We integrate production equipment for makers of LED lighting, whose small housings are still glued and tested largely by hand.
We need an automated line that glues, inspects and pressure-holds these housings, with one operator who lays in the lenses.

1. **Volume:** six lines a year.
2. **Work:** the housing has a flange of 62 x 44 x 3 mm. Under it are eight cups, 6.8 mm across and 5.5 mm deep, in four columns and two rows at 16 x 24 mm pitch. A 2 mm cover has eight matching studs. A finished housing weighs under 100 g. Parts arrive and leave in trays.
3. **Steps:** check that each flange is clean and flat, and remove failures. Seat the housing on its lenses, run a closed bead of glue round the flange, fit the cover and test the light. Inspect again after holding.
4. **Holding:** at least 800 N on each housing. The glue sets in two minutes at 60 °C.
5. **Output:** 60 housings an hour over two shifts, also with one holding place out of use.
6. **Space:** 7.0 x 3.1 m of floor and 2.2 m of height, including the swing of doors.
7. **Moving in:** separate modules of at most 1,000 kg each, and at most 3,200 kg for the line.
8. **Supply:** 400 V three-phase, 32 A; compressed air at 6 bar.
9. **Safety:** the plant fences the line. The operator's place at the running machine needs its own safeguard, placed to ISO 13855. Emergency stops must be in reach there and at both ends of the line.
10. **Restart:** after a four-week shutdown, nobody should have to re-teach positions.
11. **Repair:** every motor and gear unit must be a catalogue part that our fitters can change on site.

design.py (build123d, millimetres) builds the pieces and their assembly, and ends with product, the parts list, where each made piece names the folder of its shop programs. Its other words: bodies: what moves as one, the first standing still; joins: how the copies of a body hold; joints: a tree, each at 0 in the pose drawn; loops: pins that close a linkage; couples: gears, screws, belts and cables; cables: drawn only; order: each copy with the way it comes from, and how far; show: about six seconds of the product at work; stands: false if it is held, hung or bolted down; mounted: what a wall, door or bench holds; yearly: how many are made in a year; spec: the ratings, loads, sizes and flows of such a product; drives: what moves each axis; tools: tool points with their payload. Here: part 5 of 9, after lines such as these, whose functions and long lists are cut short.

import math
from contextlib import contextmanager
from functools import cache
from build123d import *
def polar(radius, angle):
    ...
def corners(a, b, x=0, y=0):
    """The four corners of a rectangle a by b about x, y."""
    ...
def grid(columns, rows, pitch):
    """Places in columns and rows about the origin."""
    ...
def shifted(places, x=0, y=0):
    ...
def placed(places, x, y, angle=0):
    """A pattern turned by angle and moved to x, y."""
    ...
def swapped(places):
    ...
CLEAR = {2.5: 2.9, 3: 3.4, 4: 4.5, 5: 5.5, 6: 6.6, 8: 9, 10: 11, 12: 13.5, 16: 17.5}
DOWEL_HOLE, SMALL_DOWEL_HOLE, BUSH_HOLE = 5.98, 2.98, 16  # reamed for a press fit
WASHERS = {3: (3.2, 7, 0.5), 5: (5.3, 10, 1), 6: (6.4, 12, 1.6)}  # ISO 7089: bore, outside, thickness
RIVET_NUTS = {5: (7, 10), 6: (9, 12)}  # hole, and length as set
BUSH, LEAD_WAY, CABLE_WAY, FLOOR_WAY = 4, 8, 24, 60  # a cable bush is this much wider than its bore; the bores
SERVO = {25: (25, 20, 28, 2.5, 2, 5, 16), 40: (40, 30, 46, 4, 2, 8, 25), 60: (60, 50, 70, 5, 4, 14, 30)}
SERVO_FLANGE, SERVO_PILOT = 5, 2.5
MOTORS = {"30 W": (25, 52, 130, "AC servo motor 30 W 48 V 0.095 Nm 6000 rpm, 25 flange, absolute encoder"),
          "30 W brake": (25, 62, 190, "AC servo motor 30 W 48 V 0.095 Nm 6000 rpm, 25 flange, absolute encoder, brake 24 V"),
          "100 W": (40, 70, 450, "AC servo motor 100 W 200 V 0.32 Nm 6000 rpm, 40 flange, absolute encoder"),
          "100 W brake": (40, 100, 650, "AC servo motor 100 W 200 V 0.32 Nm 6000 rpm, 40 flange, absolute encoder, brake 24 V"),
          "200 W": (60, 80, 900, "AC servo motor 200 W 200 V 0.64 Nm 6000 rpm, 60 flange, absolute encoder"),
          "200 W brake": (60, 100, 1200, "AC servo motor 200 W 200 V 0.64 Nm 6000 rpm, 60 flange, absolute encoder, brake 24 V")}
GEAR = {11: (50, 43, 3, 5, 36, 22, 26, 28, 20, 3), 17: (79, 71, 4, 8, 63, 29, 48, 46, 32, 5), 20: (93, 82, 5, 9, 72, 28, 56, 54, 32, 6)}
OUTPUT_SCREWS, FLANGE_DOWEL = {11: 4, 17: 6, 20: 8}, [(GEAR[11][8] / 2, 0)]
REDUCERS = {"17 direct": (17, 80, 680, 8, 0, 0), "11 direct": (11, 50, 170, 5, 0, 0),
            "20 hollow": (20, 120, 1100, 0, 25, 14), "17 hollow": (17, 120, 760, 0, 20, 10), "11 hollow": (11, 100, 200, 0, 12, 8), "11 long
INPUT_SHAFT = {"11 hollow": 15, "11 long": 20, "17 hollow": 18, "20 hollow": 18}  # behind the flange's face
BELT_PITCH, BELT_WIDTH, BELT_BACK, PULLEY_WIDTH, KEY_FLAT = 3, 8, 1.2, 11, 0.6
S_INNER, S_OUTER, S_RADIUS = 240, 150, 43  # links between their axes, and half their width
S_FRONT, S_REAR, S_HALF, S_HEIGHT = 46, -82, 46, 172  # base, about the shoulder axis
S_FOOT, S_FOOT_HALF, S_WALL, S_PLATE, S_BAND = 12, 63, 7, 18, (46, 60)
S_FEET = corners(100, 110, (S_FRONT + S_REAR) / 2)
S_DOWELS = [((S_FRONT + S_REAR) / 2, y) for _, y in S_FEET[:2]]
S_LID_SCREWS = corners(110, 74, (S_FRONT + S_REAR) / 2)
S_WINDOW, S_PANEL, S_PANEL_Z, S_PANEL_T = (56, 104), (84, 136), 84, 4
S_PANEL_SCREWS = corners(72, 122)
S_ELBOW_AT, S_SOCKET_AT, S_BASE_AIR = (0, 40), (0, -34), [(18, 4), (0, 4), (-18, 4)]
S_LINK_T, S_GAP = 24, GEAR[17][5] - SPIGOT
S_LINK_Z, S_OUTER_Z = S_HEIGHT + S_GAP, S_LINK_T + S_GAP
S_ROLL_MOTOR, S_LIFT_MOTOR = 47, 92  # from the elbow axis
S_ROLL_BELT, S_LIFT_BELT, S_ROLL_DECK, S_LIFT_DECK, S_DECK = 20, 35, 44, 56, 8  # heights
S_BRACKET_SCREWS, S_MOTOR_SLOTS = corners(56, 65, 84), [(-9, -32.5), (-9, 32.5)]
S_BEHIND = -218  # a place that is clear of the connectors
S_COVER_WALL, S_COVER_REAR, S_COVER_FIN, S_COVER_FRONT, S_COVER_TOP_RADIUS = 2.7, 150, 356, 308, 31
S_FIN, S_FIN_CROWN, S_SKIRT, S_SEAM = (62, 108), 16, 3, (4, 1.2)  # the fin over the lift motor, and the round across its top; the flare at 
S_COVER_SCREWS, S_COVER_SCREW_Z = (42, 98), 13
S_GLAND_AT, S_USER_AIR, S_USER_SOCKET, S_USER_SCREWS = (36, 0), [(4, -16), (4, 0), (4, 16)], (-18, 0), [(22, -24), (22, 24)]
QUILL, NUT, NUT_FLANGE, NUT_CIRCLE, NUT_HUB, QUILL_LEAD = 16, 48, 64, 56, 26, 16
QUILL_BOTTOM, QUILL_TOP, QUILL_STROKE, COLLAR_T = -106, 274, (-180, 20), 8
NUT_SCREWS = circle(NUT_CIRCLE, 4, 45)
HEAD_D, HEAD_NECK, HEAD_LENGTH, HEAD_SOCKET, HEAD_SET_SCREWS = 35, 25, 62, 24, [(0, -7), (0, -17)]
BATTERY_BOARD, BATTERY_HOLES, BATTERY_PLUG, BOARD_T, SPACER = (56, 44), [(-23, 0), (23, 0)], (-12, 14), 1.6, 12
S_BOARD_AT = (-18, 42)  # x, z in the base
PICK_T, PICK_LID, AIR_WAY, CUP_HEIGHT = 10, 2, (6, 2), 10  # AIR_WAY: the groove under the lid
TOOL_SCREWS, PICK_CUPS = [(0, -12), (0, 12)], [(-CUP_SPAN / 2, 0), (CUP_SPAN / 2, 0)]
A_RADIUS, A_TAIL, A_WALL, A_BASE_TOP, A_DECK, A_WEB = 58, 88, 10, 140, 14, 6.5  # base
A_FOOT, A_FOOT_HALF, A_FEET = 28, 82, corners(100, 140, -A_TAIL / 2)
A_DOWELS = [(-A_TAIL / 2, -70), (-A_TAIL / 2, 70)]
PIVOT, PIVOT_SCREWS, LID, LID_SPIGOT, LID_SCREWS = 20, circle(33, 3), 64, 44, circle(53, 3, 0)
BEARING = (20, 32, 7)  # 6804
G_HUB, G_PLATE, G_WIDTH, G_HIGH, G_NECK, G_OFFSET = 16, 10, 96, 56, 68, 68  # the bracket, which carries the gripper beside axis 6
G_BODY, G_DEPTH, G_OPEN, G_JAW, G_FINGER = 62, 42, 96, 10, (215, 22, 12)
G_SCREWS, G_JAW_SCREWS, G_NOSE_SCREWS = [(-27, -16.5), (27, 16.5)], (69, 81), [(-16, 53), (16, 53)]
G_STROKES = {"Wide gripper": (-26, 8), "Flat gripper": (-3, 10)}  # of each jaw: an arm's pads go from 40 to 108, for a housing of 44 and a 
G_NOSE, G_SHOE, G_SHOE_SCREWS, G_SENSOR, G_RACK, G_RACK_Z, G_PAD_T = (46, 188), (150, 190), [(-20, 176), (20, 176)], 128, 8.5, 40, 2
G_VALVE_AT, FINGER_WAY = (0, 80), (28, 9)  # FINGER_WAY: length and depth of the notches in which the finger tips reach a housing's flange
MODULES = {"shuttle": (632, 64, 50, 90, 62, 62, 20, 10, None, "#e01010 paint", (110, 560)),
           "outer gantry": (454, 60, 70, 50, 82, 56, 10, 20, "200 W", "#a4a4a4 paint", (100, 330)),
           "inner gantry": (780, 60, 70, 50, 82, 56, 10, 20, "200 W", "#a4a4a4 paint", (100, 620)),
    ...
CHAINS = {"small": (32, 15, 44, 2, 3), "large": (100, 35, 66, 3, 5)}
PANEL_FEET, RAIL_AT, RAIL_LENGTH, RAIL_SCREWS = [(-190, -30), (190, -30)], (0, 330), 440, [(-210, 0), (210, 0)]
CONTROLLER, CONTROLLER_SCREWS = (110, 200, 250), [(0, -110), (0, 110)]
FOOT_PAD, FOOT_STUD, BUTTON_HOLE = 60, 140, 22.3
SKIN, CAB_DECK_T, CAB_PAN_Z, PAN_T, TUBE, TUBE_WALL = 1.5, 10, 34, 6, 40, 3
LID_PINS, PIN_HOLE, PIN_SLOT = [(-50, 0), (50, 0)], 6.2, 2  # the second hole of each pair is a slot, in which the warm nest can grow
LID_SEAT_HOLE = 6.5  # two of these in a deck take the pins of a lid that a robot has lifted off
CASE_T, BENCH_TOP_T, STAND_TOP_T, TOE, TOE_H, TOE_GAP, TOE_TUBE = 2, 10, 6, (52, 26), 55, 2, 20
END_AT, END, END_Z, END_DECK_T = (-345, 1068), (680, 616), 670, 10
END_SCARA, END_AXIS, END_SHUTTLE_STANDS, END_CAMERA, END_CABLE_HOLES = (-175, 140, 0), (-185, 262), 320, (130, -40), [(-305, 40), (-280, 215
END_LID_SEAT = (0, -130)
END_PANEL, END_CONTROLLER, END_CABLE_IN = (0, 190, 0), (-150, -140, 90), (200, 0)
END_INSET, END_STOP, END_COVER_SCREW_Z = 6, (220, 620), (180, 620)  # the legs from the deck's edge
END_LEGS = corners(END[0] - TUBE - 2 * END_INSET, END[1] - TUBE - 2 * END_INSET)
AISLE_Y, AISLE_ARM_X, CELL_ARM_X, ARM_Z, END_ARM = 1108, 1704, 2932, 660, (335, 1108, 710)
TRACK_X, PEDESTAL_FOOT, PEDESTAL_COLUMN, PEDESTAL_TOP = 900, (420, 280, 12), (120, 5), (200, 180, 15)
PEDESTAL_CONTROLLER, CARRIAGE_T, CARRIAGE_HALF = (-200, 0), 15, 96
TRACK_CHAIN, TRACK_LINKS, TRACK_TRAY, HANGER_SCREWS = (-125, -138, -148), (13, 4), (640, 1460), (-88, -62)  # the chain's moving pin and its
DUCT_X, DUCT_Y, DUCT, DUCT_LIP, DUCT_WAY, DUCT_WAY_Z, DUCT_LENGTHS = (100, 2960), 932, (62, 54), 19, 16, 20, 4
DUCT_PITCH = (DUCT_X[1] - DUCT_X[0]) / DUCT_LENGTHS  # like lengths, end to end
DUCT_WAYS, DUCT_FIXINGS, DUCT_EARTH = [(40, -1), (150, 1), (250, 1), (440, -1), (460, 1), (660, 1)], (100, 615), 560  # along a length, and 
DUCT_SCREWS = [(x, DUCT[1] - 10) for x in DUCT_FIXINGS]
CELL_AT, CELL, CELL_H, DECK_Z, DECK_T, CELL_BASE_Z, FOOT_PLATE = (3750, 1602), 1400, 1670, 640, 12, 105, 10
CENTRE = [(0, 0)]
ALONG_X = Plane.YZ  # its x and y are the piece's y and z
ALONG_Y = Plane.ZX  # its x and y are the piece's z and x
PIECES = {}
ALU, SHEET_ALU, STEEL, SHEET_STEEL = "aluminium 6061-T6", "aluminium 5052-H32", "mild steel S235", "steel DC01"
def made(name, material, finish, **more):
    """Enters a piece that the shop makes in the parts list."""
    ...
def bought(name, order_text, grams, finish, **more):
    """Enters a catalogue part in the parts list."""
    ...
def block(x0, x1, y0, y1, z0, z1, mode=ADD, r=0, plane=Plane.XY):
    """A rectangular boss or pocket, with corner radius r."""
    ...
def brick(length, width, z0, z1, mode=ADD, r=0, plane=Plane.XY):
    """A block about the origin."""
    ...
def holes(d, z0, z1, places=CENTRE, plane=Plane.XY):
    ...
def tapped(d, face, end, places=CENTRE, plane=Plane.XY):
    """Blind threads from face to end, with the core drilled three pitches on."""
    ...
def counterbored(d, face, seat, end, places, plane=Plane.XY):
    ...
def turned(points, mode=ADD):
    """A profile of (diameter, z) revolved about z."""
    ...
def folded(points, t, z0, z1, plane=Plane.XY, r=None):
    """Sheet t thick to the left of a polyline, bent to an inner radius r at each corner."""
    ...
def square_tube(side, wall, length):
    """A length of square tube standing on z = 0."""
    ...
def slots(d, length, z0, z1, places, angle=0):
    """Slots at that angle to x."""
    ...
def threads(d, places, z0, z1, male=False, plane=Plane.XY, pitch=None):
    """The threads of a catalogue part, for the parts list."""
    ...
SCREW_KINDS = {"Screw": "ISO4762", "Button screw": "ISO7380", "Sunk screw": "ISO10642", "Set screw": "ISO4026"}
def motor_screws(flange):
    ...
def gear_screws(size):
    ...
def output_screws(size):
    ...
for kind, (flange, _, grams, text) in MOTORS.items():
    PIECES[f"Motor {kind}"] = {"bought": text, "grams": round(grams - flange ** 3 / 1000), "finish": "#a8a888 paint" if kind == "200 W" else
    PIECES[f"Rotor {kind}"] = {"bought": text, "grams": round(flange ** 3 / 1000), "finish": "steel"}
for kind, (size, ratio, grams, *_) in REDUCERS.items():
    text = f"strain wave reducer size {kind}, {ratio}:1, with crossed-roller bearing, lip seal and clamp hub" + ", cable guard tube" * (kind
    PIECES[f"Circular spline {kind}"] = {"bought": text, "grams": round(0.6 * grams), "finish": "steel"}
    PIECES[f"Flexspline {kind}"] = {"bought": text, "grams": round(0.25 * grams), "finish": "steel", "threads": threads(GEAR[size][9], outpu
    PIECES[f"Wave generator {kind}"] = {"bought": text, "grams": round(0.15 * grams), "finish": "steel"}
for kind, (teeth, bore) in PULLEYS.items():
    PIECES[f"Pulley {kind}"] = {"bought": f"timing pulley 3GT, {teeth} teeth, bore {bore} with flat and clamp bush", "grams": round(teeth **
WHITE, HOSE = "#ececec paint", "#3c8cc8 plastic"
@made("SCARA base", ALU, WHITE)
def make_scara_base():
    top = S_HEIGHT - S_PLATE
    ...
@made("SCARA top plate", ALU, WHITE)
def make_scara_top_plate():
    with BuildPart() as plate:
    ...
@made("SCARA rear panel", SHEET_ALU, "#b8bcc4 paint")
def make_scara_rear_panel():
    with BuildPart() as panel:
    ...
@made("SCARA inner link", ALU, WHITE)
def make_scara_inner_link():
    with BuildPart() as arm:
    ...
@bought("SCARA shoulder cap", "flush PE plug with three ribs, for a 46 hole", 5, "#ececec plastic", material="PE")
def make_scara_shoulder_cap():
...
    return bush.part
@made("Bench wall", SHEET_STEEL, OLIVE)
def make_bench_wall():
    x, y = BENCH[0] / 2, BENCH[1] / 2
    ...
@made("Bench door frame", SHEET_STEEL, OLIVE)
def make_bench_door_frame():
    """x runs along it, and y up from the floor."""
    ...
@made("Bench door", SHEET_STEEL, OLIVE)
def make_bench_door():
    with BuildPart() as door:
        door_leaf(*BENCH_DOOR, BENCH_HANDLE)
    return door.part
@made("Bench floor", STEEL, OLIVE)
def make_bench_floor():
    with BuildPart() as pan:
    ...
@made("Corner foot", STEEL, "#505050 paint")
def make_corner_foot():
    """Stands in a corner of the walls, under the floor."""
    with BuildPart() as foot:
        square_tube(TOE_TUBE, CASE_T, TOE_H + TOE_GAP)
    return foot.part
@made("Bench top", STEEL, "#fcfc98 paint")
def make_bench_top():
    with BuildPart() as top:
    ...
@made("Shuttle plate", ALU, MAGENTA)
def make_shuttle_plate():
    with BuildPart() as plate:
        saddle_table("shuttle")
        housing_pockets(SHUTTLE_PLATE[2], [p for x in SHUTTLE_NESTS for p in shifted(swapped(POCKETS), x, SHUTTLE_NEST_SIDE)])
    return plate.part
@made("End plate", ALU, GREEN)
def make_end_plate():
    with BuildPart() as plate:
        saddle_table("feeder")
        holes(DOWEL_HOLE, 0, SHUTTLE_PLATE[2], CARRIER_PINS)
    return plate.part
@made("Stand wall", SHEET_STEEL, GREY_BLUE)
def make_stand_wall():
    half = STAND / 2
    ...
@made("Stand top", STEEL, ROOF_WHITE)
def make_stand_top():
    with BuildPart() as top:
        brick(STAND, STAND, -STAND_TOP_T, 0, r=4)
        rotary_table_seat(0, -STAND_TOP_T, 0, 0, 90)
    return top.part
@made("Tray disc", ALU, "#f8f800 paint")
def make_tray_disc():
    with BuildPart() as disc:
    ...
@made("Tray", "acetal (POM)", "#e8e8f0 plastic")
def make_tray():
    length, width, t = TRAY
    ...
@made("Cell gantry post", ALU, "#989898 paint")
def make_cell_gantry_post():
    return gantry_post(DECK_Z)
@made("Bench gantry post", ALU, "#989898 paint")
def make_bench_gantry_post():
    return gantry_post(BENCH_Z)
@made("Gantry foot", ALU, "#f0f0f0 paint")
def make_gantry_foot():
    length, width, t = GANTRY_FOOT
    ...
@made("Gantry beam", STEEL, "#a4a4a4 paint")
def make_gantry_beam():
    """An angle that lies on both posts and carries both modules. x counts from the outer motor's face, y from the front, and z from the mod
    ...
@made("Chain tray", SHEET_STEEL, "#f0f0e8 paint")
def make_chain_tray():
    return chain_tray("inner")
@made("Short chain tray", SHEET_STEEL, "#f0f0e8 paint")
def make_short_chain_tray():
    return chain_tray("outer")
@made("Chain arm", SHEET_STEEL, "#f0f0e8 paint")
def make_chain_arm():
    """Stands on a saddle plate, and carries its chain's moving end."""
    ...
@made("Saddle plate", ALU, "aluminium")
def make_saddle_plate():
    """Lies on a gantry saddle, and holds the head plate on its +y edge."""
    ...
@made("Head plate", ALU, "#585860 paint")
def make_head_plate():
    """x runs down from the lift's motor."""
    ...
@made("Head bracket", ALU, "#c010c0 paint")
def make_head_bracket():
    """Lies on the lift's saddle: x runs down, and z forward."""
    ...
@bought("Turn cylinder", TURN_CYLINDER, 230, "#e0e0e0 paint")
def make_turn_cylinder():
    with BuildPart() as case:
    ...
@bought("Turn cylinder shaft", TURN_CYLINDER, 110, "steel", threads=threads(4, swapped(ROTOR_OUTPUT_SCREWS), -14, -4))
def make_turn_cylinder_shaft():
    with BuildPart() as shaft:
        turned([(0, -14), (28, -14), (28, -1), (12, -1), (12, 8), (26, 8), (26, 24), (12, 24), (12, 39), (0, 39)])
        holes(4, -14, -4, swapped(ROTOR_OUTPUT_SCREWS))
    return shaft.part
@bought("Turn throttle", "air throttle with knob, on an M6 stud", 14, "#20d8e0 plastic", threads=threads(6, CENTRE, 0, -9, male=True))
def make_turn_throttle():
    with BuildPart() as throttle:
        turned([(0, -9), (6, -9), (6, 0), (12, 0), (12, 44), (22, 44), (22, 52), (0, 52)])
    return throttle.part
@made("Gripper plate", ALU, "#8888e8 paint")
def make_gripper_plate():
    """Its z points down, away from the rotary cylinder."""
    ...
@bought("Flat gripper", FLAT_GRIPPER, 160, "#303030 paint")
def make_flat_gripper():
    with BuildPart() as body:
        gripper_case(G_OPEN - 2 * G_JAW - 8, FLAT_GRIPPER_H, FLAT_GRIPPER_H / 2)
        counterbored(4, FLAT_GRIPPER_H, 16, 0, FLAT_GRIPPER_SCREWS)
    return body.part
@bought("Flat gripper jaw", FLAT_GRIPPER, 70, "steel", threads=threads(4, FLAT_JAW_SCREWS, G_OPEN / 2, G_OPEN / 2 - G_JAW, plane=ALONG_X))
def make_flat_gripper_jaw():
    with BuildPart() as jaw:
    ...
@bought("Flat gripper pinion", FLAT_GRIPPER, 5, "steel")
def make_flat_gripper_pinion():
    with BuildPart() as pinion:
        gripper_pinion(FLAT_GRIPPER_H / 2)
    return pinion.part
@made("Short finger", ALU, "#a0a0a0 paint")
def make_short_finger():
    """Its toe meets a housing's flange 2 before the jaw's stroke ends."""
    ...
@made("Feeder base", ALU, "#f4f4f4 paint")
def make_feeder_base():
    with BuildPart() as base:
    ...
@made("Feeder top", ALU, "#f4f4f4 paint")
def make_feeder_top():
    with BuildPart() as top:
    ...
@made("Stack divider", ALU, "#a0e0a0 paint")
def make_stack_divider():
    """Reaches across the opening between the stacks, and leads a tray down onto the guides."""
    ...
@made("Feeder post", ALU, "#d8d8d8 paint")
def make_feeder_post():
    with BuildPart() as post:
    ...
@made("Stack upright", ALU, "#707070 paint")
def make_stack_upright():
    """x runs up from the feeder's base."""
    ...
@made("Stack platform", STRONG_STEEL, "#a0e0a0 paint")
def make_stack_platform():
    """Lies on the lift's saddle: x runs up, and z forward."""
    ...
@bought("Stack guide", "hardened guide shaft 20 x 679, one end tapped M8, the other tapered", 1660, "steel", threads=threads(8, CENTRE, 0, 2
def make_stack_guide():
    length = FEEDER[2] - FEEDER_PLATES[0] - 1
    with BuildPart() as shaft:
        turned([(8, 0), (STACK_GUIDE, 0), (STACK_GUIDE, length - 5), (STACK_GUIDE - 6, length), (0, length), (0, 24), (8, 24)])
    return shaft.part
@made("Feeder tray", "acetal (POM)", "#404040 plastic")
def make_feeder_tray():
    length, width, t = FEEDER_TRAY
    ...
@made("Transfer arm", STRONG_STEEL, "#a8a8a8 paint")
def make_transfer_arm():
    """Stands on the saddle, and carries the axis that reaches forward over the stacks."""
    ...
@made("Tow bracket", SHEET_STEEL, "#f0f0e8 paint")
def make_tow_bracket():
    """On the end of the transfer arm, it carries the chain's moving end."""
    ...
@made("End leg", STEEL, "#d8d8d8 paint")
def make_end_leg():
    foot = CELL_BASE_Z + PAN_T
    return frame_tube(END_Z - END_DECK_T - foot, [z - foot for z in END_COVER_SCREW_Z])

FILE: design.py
@made("End wall", SHEET_STEEL, "#d8d8d8 paint")
def make_end_wall():
    """Shuts in the electrics on three sides."""
    x, y = END[0] / 2 - END_INSET + CASE_T, END[1] / 2 - END_INSET + CASE_T
    with BuildPart() as wall:
        folded([(x, CASE_T - y), (x, y), (-x, y), (-x, CASE_T - y)], CASE_T, CELL_BASE_Z + PAN_T, END_Z - END_DECK_T)
        holes(BUTTON_HOLE, -x, CASE_T - x, [END_STOP], ALONG_X)
    return wall.part


END_COVER_SCREWS = [(x, z) for x, _ in END_LEGS[::2] for z in END_COVER_SCREW_Z]


@made("End cover", SHEET_STEEL, "#d8d8d8 paint")
def make_end_cover():
    """The fourth side, with slots for cooling air."""
    half = END[0] / 2 - END_INSET + CASE_T
    with BuildPart() as cover:
        block(-half, half, CELL_BASE_Z + PAN_T + 1, END_Z - END_DECK_T - 1, 0, CASE_T, r=3)
        holes(CLEAR[5], 0, CASE_T, END_COVER_SCREWS)
        slots(2.4, 120, 0, CASE_T, [p for z in END_COVER_SCREW_Z for p in shifted(grid(3, 4, (150, 12)), 0, z)])
    return cover.part


@made("End floor", STEEL, "#d8d8d8 paint")
def make_end_floor():
    with BuildPart() as pan:
        brick(*END, 0, PAN_T, r=6)
        holes(16, 0, PAN_T, corners(END[0] - 150, END[1] - 150))
        holes(6, 0, PAN_T, placed(PANEL_FEET, *END_PANEL) + placed(CONTROLLER_SCREWS, *END_CONTROLLER))
        holes(FLOOR_WAY + BUSH, 0, PAN_T, [END_CABLE_IN])
    return pan.part


@made("End deck", STEEL, GREEN)
def make_end_deck():
    with BuildPart() as deck:
        brick(*END, -END_DECK_T, 0, r=6)
        holes(6, -END_DECK_T, 0, placed(S_FEET, *END_SCARA))
        holes(DOWEL_HOLE, -END_DECK_T, 0, placed(S_DOWELS, *END_SCARA))
        holes(CLEAR[5], -END_DECK_T, 0, shifted(module_screws("feeder"), *END_AXIS) + shifted(CAMERA_SCREWS, *END_CAMERA))
        holes(CABLE_WAY + BUSH, -END_DECK_T, 0, END_CABLE_HOLES)
        holes(44, -END_DECK_T, 0, [END_CAMERA])
        holes(LID_SEAT_HOLE, -END_DECK_T, 0, shifted(LID_PINS, *END_LID_SEAT))
    return deck.part


CAMERA_SCREWS = [(-36, 0), (36, 0)]


@bought("Camera", "inspection camera 24 V 4 W with lens and ring light", 320, "#303030 paint", threads=threads(5, CAMERA_SCREWS, 0, 10))
def make_camera():
    """Looks up through the deck at a part in the robot's hand."""
    with BuildPart() as camera:
        turned([(0, -10), (26, -10), (26, 6), (50, 6), (70, 20), (90, 20), (90, 0), (36, 0), (36, -60), (0, -60)])
        brick(29, 29, -105, -60, r=2)
        holes(5, 0, 10, CAMERA_SCREWS)
    return camera.part


# ======== Aisle ========
@made("Pedestal foot", STEEL, "#d8d8d8 paint")
def make_pedestal_foot():
    length, width, t = PEDESTAL_FOOT
    with BuildPart() as foot:
        block(110 - length, 110, -width / 2, width / 2, 0, t, r=10)
        holes(14, 0, t, corners(length - 50, width - 50, 110 - length / 2))
        holes(6, 0, t, shifted(CONTROLLER_SCREWS, *PEDESTAL_CONTROLLER))
        holes(12, 0, t)
    return foot.part


TRACK_Z = ARM_Z - CARRIAGE_T - MODULES["track"][4]


def column(top):
    with BuildPart() as tube:
        square_tube(*PEDESTAL_COLUMN, top - PEDESTAL_TOP[2] - PEDESTAL_FOOT[2])
    return tube.part


@made("Arm column", STEEL, "#d8d8d8 paint")
def make_arm_column():
    return column(ARM_Z)


@made("End column", STEEL, "#d8d8d8 paint")
def make_end_column():
    return column(END_ARM[2])


@made("Track column", STEEL, "#d8d8d8 paint")
def make_track_column():
    return column(TRACK_Z)


@made("Pedestal top", STEEL, ROOF_WHITE)
def make_pedestal_top():
    length, width, t = PEDESTAL_TOP
    with BuildPart() as top:
        brick(length, width, -t, 0, r=10)
        holes(8, -t, 0, shifted(A_FEET, A_TAIL / 2))
        holes(DOWEL_HOLE, -t, 0, shifted(A_DOWELS, A_TAIL / 2))
        holes(CLEAR[5], -t, 0, [(80, y) for _, y in module_screws("track")[:2]])
    return top.part


@made("Track carriage", ALU, "aluminium")
def make_track_carriage():
    with BuildPart() as plate:
        brick(MODULES["track"][3], 2 * CARRIAGE_HALF, 0, CARRIAGE_T, r=6)
        counterbored(5, CARRIAGE_T, 9, 0, saddle_screws("track"))
        holes(8, 0, CARRIAGE_T, shifted(A_FEET, A_TAIL / 2))
        holes(DOWEL_HOLE, 0, CARRIAGE_T, shifted(A_DOWELS, A_TAIL / 2))
        tapped(5, -CARRIAGE_HALF, 11 - CARRIAGE_HALF, [(CARRIAGE_T / 2, x) for x in HANGER_SCREWS], ALONG_Y)
    return plate.part


@made("Chain hanger", STEEL, "#d8d8d8 paint")
def make_chain_hanger():
    """Hangs from the carriage's edge, and carries the moving end of the track's chain."""
    x, y, z = TRACK_CHAIN
    with BuildPart() as hanger:
        folded([(y - CHAINS["large"][2] / 2, z - 3), (-CARRIAGE_HALF, z - 3), (-CARRIAGE_HALF, CARRIAGE_T)], 3, HANGER_SCREWS[0] - 14, HANGER_SCREWS[1] + 14, ALONG_X)
        holes(CLEAR[5], -CARRIAGE_HALF - 3, -CARRIAGE_HALF, [(CARRIAGE_T / 2, u) for u in HANGER_SCREWS], ALONG_Y)
        holes(5, z - 3, z, placed(chain_screws("large"), x, y, 180))
    return hanger.part


@made("Track tray", STEEL, "#d8d8d8 paint")
def make_track_tray():
    """The track's chain lies in it. y counts from the track's middle, and z from its floor."""
    back, y = -PEDESTAL_COLUMN[0] / 2, TRACK_CHAIN[1]
    pin = AISLE_ARM_X - A_TAIL / 2 + TRACK_CHAIN[0] - chain_lead("large", *TRACK_LINKS)
    with BuildPart() as tray:
        folded([(y - 42, 24), (y - 42, -3), (back, -3), (back, 40)], 3, *TRACK_TRAY, ALONG_X)
        holes(5, -3, 0, placed(chain_screws("large"), pin, y, 180))
    return tray.part


@made("Floor duct", "galvanised steel DX51D", "zinc steel")
def make_floor_duct():
    """One length of a trough on floor anchors, with bushed holes for the branches."""
    half, height = DUCT[0] / 2, DUCT[1]
    with BuildPart() as duct:
        folded([(-half, height), (-half, 0), (half, 0), (half, height)], SKIN, 0.5, DUCT_PITCH - 0.5, ALONG_X)
        holes(9, 0, SKIN, [(x, 0) for x in DUCT_FIXINGS])
        holes(RIVET_NUTS[5][0], half - SKIN, half, swapped(DUCT_SCREWS + [(DUCT_EARTH, DUCT_WAY_Z)]), ALONG_Y)
        for x, side in DUCT_WAYS:
            holes(DUCT_WAY + BUSH, side * (half - SKIN), side * half, [(DUCT_WAY_Z, x)], ALONG_Y)
    return duct.part


@made("Duct lid", "galvanised steel DX51D", "zinc steel")
def make_duct_lid():
    near, far, top = -DUCT[0] / 2 - SKIN - 0.5, DUCT[0] / 2 + SKIN, DUCT[1] + 2 * SKIN
    with BuildPart() as lid:
        folded([(far, DUCT[1] - DUCT_LIP), (far, top), (near, top), (near, DUCT[1] - DUCT_LIP)], SKIN, 1, DUCT_PITCH - 1, ALONG_X)
        holes(CLEAR[5], far - SKIN, far, swapped(DUCT_SCREWS), ALONG_Y)
    return lid.part


# ======== Putting it together ========
UP, DOWN, EAST, WEST, NORTH, SOUTH = (0, 0, 1), (0, 0, -1), (1, 0, 0), (-1, 0, 0), (0, 1, 0), (0, -1, 0)
FLIP = Rot(180, 0, 0)
OVER = FLIP * Rot(0, 0, 90)  # turned over about the diagonal of a servo's screws
PLACES, BODIES, ROBOTS, CHAIN_RUNS = {}, {"ground": []}, {}, {}
JOINS, JOINTS, LOOPS, COUPLES, DRIVES, TOOLS, CABLES, ANCHORED = [], [], [], [], [], [], [], []
STEPS, EXITS = [[]], [None]


def facing(way, x=0, y=0, z=0, along=None):
    """A place at x, y, z whose z axis points that way."""
    along = along or (NORTH if way[0] else EAST)
    return Plane((x, y, z), x_dir=along, z_dir=way).location

class Frame:
    """A place on one body. Pieces, joints and cables are given in its coordinates, and entered in the order of assembly."""

    def __init__(self, body, place):
        self.body, self.place = body, place

    def at(self, place):
        return Frame(self.body, self.place * place)

    def on(self, other):
        """The same place, on the other frame's body."""
        return Frame(other.body, self.place)

    def point(self, x=0, y=0, z=0):
        return [round(v, 3) for v in (self.place * Pos(x, y, z)).position]

    def way(self, vector):
        return [round(v, 6) for v in (self.place * Pos(*vector)).position - self.place.position]

    def lay(self, piece, place=Location()):
        """A copy that goes in with another one."""
        PLACES.setdefault(piece, []).append(self.place * place)
        name = f"{piece}-{len(PLACES[piece])}"
        BODIES[self.body].append(name)
        return name

    def step(self, names, way=UP, travel=60):
        """way: where the copies come from, or a list of moves from their place outward."""
        if isinstance(way, list):
            how = {"path": [self.way(move) for move in way]}
        elif EXITS[-1]:
            opening, lift = EXITS[-1]
            how = {"path": [self.way([max(travel, lift) * v for v in way]), opening]}
        else:
            how = {"from": self.way(way), "travel": travel}
        STEPS[-1].append({"put": list(names), **how})

    @contextmanager
    def through(self, opening, lift=0):
        """What goes into an enclosure comes in by this move, at least lift above its place."""
        EXITS.append((self.way(opening), lift))
        yield
        EXITS.pop()

    def put(self, piece, place=Location(), way=UP, travel=60, **joins):
        """One copy, which comes from that way; joins name what it is welded, pressed or glued to."""
        return self.put_all(piece, [place], way, travel, **joins)[0]

    def put_all(self, piece, places, way=UP, travel=60, **joins):
        names = [self.lay(piece, place) for place in places]
        self.step(names, way, travel)
        JOINS.extend([name, other, how] for how, others in joins.items() for other in ([others] if isinstance(others, str) else others) for name in names)
        return names

    def screws(self, d, length, places, z=0, kind="Screw", way=UP):
        """Screws whose heads bear at height z, driven down this frame's z. Those in metal go in with medium threadlocker."""
        piece = f"{kind} M{d}x{length}"
        PIECES[piece] = {"bought": f"{SCREW_KINDS[kind]} M{d}x{length}"}
        return self.put_all(piece, [Pos(x, y, z) for x, y in places], way, length + 5)

    def washers_and_screws(self, d, length, places, z, kind="Screw"):
        """For plastics and wide holes."""
        PIECES[f"Washer M{d}"] = {"bought": f"ISO7089 M{d}"}
        self.put_all(f"Washer M{d}", [Pos(x, y, z) for x, y in places], travel=20)
        self.screws(d, length, places, z + WASHERS[d][2], kind)

    def rivet_nuts(self, d, places, tube):
        """Threads for the thin wall of a tube whose face is z = 0."""
        PIECES[f"Rivet nut M{d}"] = {"bought": f"knurled rivet nut M{d}, flush head", "grams": d // 2, "finish": "zinc steel", "threads": threads(d, CENTRE, 0, -RIVET_NUTS[d][1])}
        self.put_all(f"Rivet nut M{d}", [Pos(*p) for p in places], travel=20, press=tube)

    def bushes(self, bore, places, plate):
        """Rubber bushes in the cable holes of a plate whose top is z = 0."""
        PIECES[f"Cable bush {bore}"] = {"bought": f"rubber cable bush, bore {bore}", "material": "rubber", "grams": bore // 4, "finish": "black rubber"}
        self.put_all(f"Cable bush {bore}", [Pos(*p) for p in places], travel=14, press=plate)

    def screws_up(self, d, length, places, z=0, kind="Screw", way=DOWN):
        over = lambda v: (v[0], -v[1], -v[2])
        return self.at(FLIP).screws(d, length, [(x, -y) for x, y in places], -z, kind, [*map(over, way)] if isinstance(way, list) else over(way))

    def joint(self, name, kind, limits, axis, **more):
        BODIES[name] = []
        JOINTS.append({"name": name, "type": kind, "on": self.body, "moves": name, "at": self.point(), "axis": self.way(axis), **({"range": limits} if limits else {}), **more})

    def hinge(self, name, angle=0, limits=None, axis=UP, **more):
        """A body that turns about an axis of this frame and stands at angle; limits count from its zero."""
        self.joint(name, "hinge", limits and [v - angle for v in limits], axis, **more)
        return Frame(name, self.place * Location((0, 0, 0), axis, angle))

    def slide(self, name, axis, stands, limits, **more):
        self.joint(name, "slide", [v - stands for v in limits], axis, **more)
        return Frame(name, self.place * Pos(*[stands * v for v in axis]))

    def via(self, x, y, z, way):
        """A point of a cable's run."""
        return [self.body, self.point(x, y, z), self.way(way)]

    @contextmanager
    def group(self, name, way=UP, travel=100):
        """What is built aside and brought in as one."""
        STEPS.append([])
        EXITS.append(None)
        yield
        EXITS.pop()
        steps = STEPS.pop()
        STEPS[-1].append({"group": name, "steps": steps})
        self.step(["@" + name], way, travel)


def cable(d, *points, finish="black rubber"):
    CABLES.append({"d": d, "finish": finish, "through": list(points)})


def reverse(points):
    """The same run, the other way."""
    return [[body, at, [-v for v in way]] for body, at, way in points[::-1]]


def loom(d, way, *branches):
    """Cables side by side along one way. A branch: how many of the way's points it follows, and its own last points."""
    for branch in branches:
        points = []
        for k, (body, at, ahead) in enumerate(way[:branch[0]]):
            present = [b for b in branches if b[0] > k]
            radius = d / 2 / math.sin(math.pi / len(present)) if len(present) > 1 else 0
            u, v = polar(radius, 360 * present.index(branch) / len(present))
            across = Vector(ahead).cross(Vector(1, 2, 3)).normalized()
            points.append([body, [round(c, 2) for c in Vector(at) + u * across + v * Vector(ahead).normalized().cross(across)], ahead])
        cable(d, *points, *branch[1:])


def drive(moving, motor, rated, peak, speed, **more):
    DRIVES.append({"joint": moving.body, "by": list(motor), "rated": rated, "peak": peak, "speed": speed, **more})


def spot(x, y, angle=0, z=0):
    return Pos(x, y, z) * Rot(0, 0, angle)


FLOOR = Frame("ground", Location())


def fit_motor(frame, rotor, kind, screw_length, way=DOWN):
    """Screws a servo to the face z = 0 of frame, from below. rotor: the frame that its shaft turns with."""
    flange = MOTORS[kind][0]
    pair = frame.lay(f"Motor {kind}"), rotor.lay(f"Rotor {kind}")
    frame.step(pair, way, 40)
    frame.screws_up(SERVO[flange][3], screw_length, motor_screws(flange), -SERVO_FLANGE, way=way)
    return pair


def motor_unit(mount, name, plate, kind, screw_length, wheel, level, way=UP, travel=110):
    """A servo with its plate and pulley, built aside. Its flange lies on z = 0 of mount, and the pulley starts at level."""
    spin = mount.hinge(name + " motor")
    with mount.group(name + " motor unit", way, travel):
        mount.put(plate)
        motor = fit_motor(mount, spin, kind, screw_length)
        small = spin.put(f"Pulley {wheel}", Pos(0, 0, level), clamp=motor[1])
    return motor, spin, small


def fit_reducer(frame, output, kind, joint, sense=1, way=UP):
    """Sets a strain wave unit with its flange's back on z = 0 of frame. output: the frame, on the same axis, that its flexspline turns with."""
    rotor = frame.hinge(joint.body + " input")
    parts = frame.lay(f"Circular spline {kind}"), output.lay(f"Flexspline {kind}"), rotor.lay(f"Wave generator {kind}")
    frame.step(parts, way, 40)
    COUPLES.append({"follows": rotor.body, "drive": joint.body, "ratio": -REDUCERS[kind][1] * sense, "between": [parts[2], parts[1]], "unit": True})
    return rotor, parts[2]


def fit_belt(frame, piece, follower, leader, pulleys):
    """Lays a belt over two pulleys: the leader's and the follower's."""
    band = frame.lay(piece)
    STEPS[-1].append({"put": [band], "in_place": "wound"})
    COUPLES.append({"follows": follower.body, "drive": leader.body, "between": list(pulleys), "belt": band})


def fit_board(wall, piece, places, thickness, name, way=UP, travel=30):
    """A board on spacers over z = 0 of wall, held by countersunk screws from behind the wall."""
    with wall.group(name, way, travel):
        wall.put(piece, Pos(0, 0, SPACER))
        wall.put_all("Board spacer", [Pos(*p) for p in places], DOWN)
        wall.screws(3, 6, places, SPACER + BOARD_T)
    wall.screws_up(3, 10, places, -thickness, "Sunk screw")


def direct_joint(face, output, joint, sense):
    """A size 17 unit on z = 0 of face, and its motor behind the plate."""
    rotor, cam = fit_reducer(face, output, "17 direct", joint, sense)
    face.screws(4, 16, gear_screws(17), GEAR[17][3])
    motor = fit_motor(face.at(Pos(0, 0, -S_PLATE)), rotor.at(Pos(0, 0, -S_PLATE)), "100 W", 10)
    JOINS.append([motor[1], cam, "clamp"])
    drive(joint, motor, 19, 43, 375)


def fit_pick_tool(name, face, payload):
    """A vacuum tool under z = 0 of face, its lid sealed on. Gives the frame between the lips of its cups."""
    under = face.at(Pos(0, 0, -PICK_T))
    with face.group(name + " tool", DOWN, 20):
        face.put("Pick plate lid", glue=face.put("Pick plate"))
    under.screws_up(4, 16, TOOL_SCREWS)
    under.put("Hollow screw", FLIP, DOWN, 25)
    cups = under.put_all("Suction cup", [Pos(*p) for p in PICK_CUPS], DOWN)
    lips = under.at(Pos(0, 0, -CUP_HEIGHT))
    TOOLS.append({"on": cups[0], "at": lips.point(), "payload_kg": payload})
    return lips


def fit_nozzle(face, payload):
    """One cup, screwed straight into the round head. Gives the frame of its lip."""
    lip = face.at(Pos(0, 0, -CUP_HEIGHT))
    TOOLS.append({"on": face.put("Suction cup", way=DOWN, travel=20), "at": lip.point(), "payload_kg": payload})
    return lip


def air_port(plug):
    """The first points of a hose from the fitting over a SCARA's plug."""
    x, y = S_BASE_AIR[1]
    return [plug.via(x, y - S_SOCKET_AT[1], z, UP) for z in (-60, -44)]


def scara(name, base, table, shoulder, elbow, pick_plate=False, tool_turn=0, riser=0):
    """One SCARA, dowelled to its table at the frame base, whose x points away from its connectors. Gives the place where its cable plugs in."""
    top = base.at(Pos(0, 0, S_HEIGHT))
    inner = base.at(Pos(0, 0, S_LINK_Z)).hinge(name + " shoulder", shoulder, (-130, 130))
    outer = inner.at(Pos(S_INNER, 0, S_OUTER_Z)).hinge(name + " elbow", elbow, (-142, 142))
    roll = outer.at(Pos(S_OUTER, 0, 0)).hinge(name + " roll", 0, (-360, 360))
    # These are the robot's own ranges. On its table the controller keeps the lift off the work, and the links off the guard
    quill = roll.slide(name + " lift", UP, 0, QUILL_STROKE)
    rear = base.at(facing(WEST, S_REAR, 0, S_PANEL_Z, along=SOUTH))
    base.put_all("Long dowel" if riser else "Short dowel", [Pos(*p, -10 - riser) for p in S_DOWELS], press=table)
    if riser:
        base.put("SCARA riser", Pos(0, 0, -riser))
    with base.group(name, UP, 60):
        base.put("SCARA base")
        wall = base.at(facing(SOUTH, S_BOARD_AT[0], S_HALF - S_WALL, S_BOARD_AT[1]))
        fit_board(wall, "Battery board", BATTERY_HOLES, S_WALL, name + " board", NORTH, 140)
        with base.group(name + " shoulder unit", UP, 110):
            top.put("SCARA top plate")
            direct_joint(top, inner.at(Pos(0, 0, -S_GAP)), inner, 1)
        top.screws(5, 20, S_LID_SCREWS, -5.5)
        with rear.group(name + " rear panel", UP, 40):
            rear.put("SCARA rear panel")
            face = rear.at(Pos(0, 0, S_PANEL_T))
            face.put("Conduit elbow", Pos(*S_ELBOW_AT))
            face.put("Robot socket", Pos(*S_SOCKET_AT))
            face.put_all("Air fitting", [Pos(*p) for p in S_BASE_AIR])
        face.screws(4, 10, S_PANEL_SCREWS, kind="Button screw")
        with inner.group(name + " arm", UP, 40):
            outer.put("SCARA outer link")
            direct_joint(outer.at(OVER), inner.at(Pos(S_INNER, 0, S_OUTER_Z) * FLIP), outer, 1)
            bar = inner.put("SCARA inner link", way=DOWN)
            inner.screws_up(5, 16, shifted(output_screws(17), S_INNER), 12)
            nut = outer.at(Pos(S_OUTER, 0, 0))
            nut.step([nut.lay("Spline nut housing"), roll.lay("Spline nut")], DOWN, 40)
            spline_nut = BODIES[roll.body][-1]
            nut.screws_up(4, 12, NUT_SCREWS, -6)
            roll_wheel = roll.put("Pulley 60T 26", Pos(0, 0, S_ROLL_BELT), clamp=spline_nut)
            with outer.group(name + " drive bracket", UP, 50):
                outer.put("SCARA drive bracket")
                deck = nut.at(Pos(0, 0, S_LIFT_DECK) * FLIP)
                screw = deck.hinge(name + " screw nut")
                pair = deck.lay("Screw nut housing"), screw.lay("Screw nut")
                deck.step(pair, DOWN, 40)
                deck.screws_up(4, 12, NUT_SCREWS, -6)
                lift_wheel = screw.put("Pulley 40T 26", Pos(0, 0, S_LIFT_DECK - S_LIFT_BELT - PULLEY_WIDTH), clamp=pair[1])
                motors = {}
                for axis, x, z, level, kind, wheel in (("roll", S_ROLL_MOTOR, S_ROLL_DECK, S_ROLL_BELT, "100 W", "20T 8"), ("lift", S_LIFT_MOTOR, S_LIFT_DECK, S_LIFT_BELT, "100 W brake", "30T 8")):
                    mount = outer.at(Pos(x, 0, z) * FLIP)
                    motors[axis] = motor_unit(mount, f"{name} {axis}", "SCARA motor plate", kind, 12, wheel, z - level - PULLEY_WIDTH, DOWN, 60)
                    mount.screws_up(4, 16, S_MOTOR_SLOTS)
                fit_belt(outer.at(Pos(S_LIFT_MOTOR, 0, S_LIFT_BELT)), "Lift belt", motors["lift"][1], screw, (lift_wheel, motors["lift"][2]))
            outer.screws(4, 25, S_BRACKET_SCREWS[:2], S_ROLL_DECK - S_DECK)
            outer.screws(4, 45, S_BRACKET_SCREWS[2:], S_LIFT_DECK)
            fit_belt(outer.at(Pos(S_ROLL_MOTOR, 0, S_ROLL_BELT)), "Roll belt", motors["roll"][1], roll, (roll_wheel, motors["roll"][2]))
            shaft = quill.put("Quill", Rot(0, 0, tool_turn), travel=200)
            quill.put("Stop collar", Pos(0, 0, QUILL_TOP - COLLAR_T - 1), clamp=shaft)
            quill.put("Air swivel", Pos(0, 0, QUILL_TOP))
            quill.put("Stop collar", Pos(0, 0, QUILL_BOTTOM + 52), DOWN, 70, clamp=shaft)
            head = quill.at(spot(0, 0, tool_turn, QUILL_BOTTOM + HEAD_SOCKET))
            head.put("Pick head", way=DOWN)
            head.at(facing(EAST, QUILL / 2 - KEY_FLAT + 5)).screws(4, 5, HEAD_SET_SCREWS, kind="Set screw")
            nose = head.at(Pos(0, 0, -HEAD_LENGTH))
            lips = fit_pick_tool(name, nose, 2) if pick_plate else fit_nozzle(nose, 2)
            cover = outer.put("SCARA cover", travel=320)
            outer.put_all("Threaded insert", [Pos(*p, S_COVER_REAR) for p in S_USER_SCREWS], press=cover)
            for side in (NORTH, SOUTH):
                outer.at(facing(side, 0, side[1] * S_RADIUS, S_COVER_SCREW_Z)).screws(3, 8, [(x, 0) for x in S_COVER_SCREWS], kind="Button screw")
            user = outer.at(Pos(0, 0, S_COVER_REAR + S_PANEL_T))
            user.put("SCARA user panel", Pos(0, 0, -S_PANEL_T))
            user.screws(3, 8, S_USER_SCREWS, kind="Button screw")
            user.put("Conduit gland", Pos(*S_GLAND_AT))
            user.put("User socket", Pos(*S_USER_SOCKET))
            user.put_all("Air fitting", [Pos(*p) for p in S_USER_AIR])
        inner.screws(5, 16, output_screws(17), S_LINK_T - 12)
        inner.put("SCARA shoulder cap", Pos(0, 0, S_LINK_T), press=bar)
    for pair_of_feet in (S_FEET[:2], S_FEET[2:]):
        base.screws(6, 45 if riser else 20, pair_of_feet, S_FOOT, way=[(0, 0, 100), (S_BEHIND - pair_of_feet[0][0], 0, 0), (0, 0, 1100)])
    COUPLES.append({"follows": screw.body, "drive": quill.body, "ratio": 360 / QUILL_LEAD, "between": [pair[1], shaft], "unit": True})
    drive(roll, motors["roll"][0], 0.9, 2.7, 2000)
    drive(quill, motors["lift"][0], 140, 420, 1100, brake=True, **{"with": roll.body})
    ROBOTS[name] = base, lips, (shoulder, elbow, tool_turn)
    cable(14, face.via(0, S_ELBOW_AT[1] + 30, 27, NORTH), base.via(S_REAR - 31, 0, 330, UP), user.via(S_GLAND_AT[0], 0, 60, DOWN), user.via(*S_GLAND_AT, 16, DOWN), finish="#d8d8d8 plastic")  # leads and hoses in it are drawn as one
    cable(5, face.via(*S_SOCKET_AT, -2, DOWN), base.via(-46, 9, 88, UP), face.via(*S_ELBOW_AT, 0, UP), face.via(0, S_ELBOW_AT[1] + 14, 27, NORTH), face.via(0, S_ELBOW_AT[1] + 30, 27, NORTH))
    cable(4, face.via(S_SOCKET_AT[0], S_SOCKET_AT[1] - 4, -7, DOWN), base.via(-12, 0, S_HEIGHT - S_PLATE - 70, UP))
    cable(2, face.via(S_SOCKET_AT[0] - 5, S_SOCKET_AT[1], -7, DOWN), wall.via(*BATTERY_PLUG, SPACER + BOARD_T + 2, DOWN))
    cable(4, face.via(*S_BASE_AIR[1], -5, DOWN), face.via(*S_BASE_AIR[1], -16, DOWN), face.via(0, 20, -32, NORTH), face.via(0, S_ELBOW_AT[1] - 5, -16, UP), face.via(0, S_ELBOW_AT[1] - 5, 0, UP), finish=HOSE)
    cable(4, user.via(S_GLAND_AT[0] - 3, -4, 0, DOWN), user.via(S_GLAND_AT[0] - 3, -4, -16, DOWN), user.via(19, -10, -31, (-1, -0.4, 0)), user.via(*S_USER_AIR[0], -16, UP), user.via(*S_USER_AIR[0], -5, UP), finish=HOSE)
    cable(4, user.via(*S_USER_AIR[0], 6, UP), user.via(*S_USER_AIR[0], 18, UP), user.via(*S_USER_AIR[1], 34, NORTH), user.via(*S_USER_AIR[2], 18, DOWN), user.via(*S_USER_AIR[2], 6, DOWN), finish=HOSE)
    cable(4, user.via(*S_USER_AIR[2], -5, DOWN), user.via(*S_USER_AIR[2], -15, DOWN), outer.via(36, 25, 124, EAST), outer.via(S_FIN[0] + 14, 26, 165, UP), outer.via(S_FIN[0] + 16, 8, 250, UP),
          quill.via(-24, 0, QUILL_TOP + 8, EAST), quill.via(-4, 0, QUILL_TOP + 8, EAST), finish=HOSE)
    cable(4, user.via(S_GLAND_AT[0] - 3, 0, 16, DOWN), user.via(S_GLAND_AT[0] - 3, 0, -6, DOWN), outer.via(10, 0, S_PLATE + 70, DOWN))
    cable(4, user.via(S_GLAND_AT[0], 3, 16, DOWN), user.via(S_GLAND_AT[0], 3, -6, DOWN), outer.via(S_ROLL_MOTOR - 4, 3, S_ROLL_DECK + 70, DOWN))
    cable(4, user.via(S_GLAND_AT[0], -3, 16, DOWN), user.via(S_GLAND_AT[0], -3, -6, DOWN), outer.via(S_LIFT_MOTOR - 20, -3, 126, EAST))
    return face.at(Pos(*S_SOCKET_AT, 66))


def input_pulley(rotor, cam, kind, wheel, way=DOWN):
    return rotor.put(f"Pulley {wheel}", Pos(0, 0, -INPUT_SHAFT[kind]), way, 20, clamp=cam)


def belt_run(gear, rotor, big, kind, belt_piece, spin, small):
    """The belt from a motor's pulley to the one on a reducer's input shaft."""
    here = (gear.place.inverse() * spin.place).position
    fit_belt(gear.at(Pos(here.X, here.Y, -INPUT_SHAFT[kind]) * Rot(0, 0, math.degrees(math.atan2(-here.Y, -here.X)))), belt_piece, spin, rotor, (small, big))


def belt_stage(gear, rotor, cam, kind, wheel, belt_piece, spin, small):
    belt_run(gear, rotor, input_pulley(rotor, cam, kind, wheel), kind, belt_piece, spin, small)


def fit_bearing(side, outer_body):
    """A lid with its ball bearing in a side whose face is z = 0."""
    lid = side.put("Bearing lid")
    side.screws(4, 12, LID_SCREWS, kind="Sunk screw")
    rings = side.lay("Bearing outer ring", Pos(0, 0, -BEARING[2])), side.on(outer_body).lay("Bearing inner ring", Pos(0, 0, -BEARING[2]))
    side.step(rings)
    JOINS.append([rings[0], lid, "press"])
    return rings[1]


def fit_gripper(name, body, piece):
    """A parallel gripper standing on z = 0 of body. Gives its case and the frames of its jaws."""
    jaws = [body.at(Rot(0, 0, turn)).slide(f"{name} {side}", EAST, 0, G_STROKES[piece]) for side, turn in (("grip", 0), ("second jaw", 180))]
    pinion = body.hinge(name + " grip pinion")
    case, first, second, wheel = body.lay(piece), jaws[0].lay(piece + " jaw"), jaws[1].lay(piece + " jaw"), pinion.lay(piece + " pinion")
    body.step([case, first, second, wheel])
    per_degree = math.radians(G_RACK - 5)
    COUPLES.append({"follows": pinion.body, "drive": jaws[0].body, "ratio": 1 / per_degree, "between": [wheel, first], "unit": True})
    COUPLES.append({"follows": jaws[1].body, "drive": pinion.body, "ratio": per_degree, "between": [second, wheel], "unit": True})
    drive(jaws[0], (case, first), 80, 80, 60)
    return case, jaws


def carrier_gripper(name, flange):
    with flange.group(name + " adapter"):
        flange.put("Small dowel", Pos(*FLANGE_DOWEL[0], -4), DOWN, press=flange.put("Gripper adapter"))
    flange.screws(3, 14, output_screws(11), 8)
    valve = flange.at(Pos(*G_VALVE_AT, G_HUB) * FLIP)
    valve.put("Gripper valve", travel=12)
    body = flange.at(Pos(0, G_OFFSET, G_HUB + G_PLATE))
    case, jaws = fit_gripper(name, body, "Wide gripper")
    body.screws(4, 60, G_SCREWS, 50)
    nose = body.at(facing(NORTH, y=G_DEPTH / 2, along=WEST))
    nose.put("Gripper nose")
    nose.screws(4, 10, G_NOSE_SCREWS, 3, "Button screw")
    nose.put("Nose shoe", Pos(0, 0, 3))
    nose.screws(4, 6, G_SHOE_SCREWS, 6, "Button screw")
    sensor = nose.at(Pos(0, G_SENSOR, 3))
    sensor.put("Part sensor")
    for jaw in jaws:
        side = jaw.at(facing(EAST, G_OPEN / 2, along=UP))
        with side.group(jaw.body + " finger"):
            side.put("Finger pad", way=DOWN, glue=side.put("Gripper finger"))
        side.screws(4, 16, [(x, 0) for x in G_JAW_SCREWS], 6)
    TOOLS.append({"on": case, "at": body.point(0, 0, 140), "payload_kg": 2})
    return body, sensor, valve
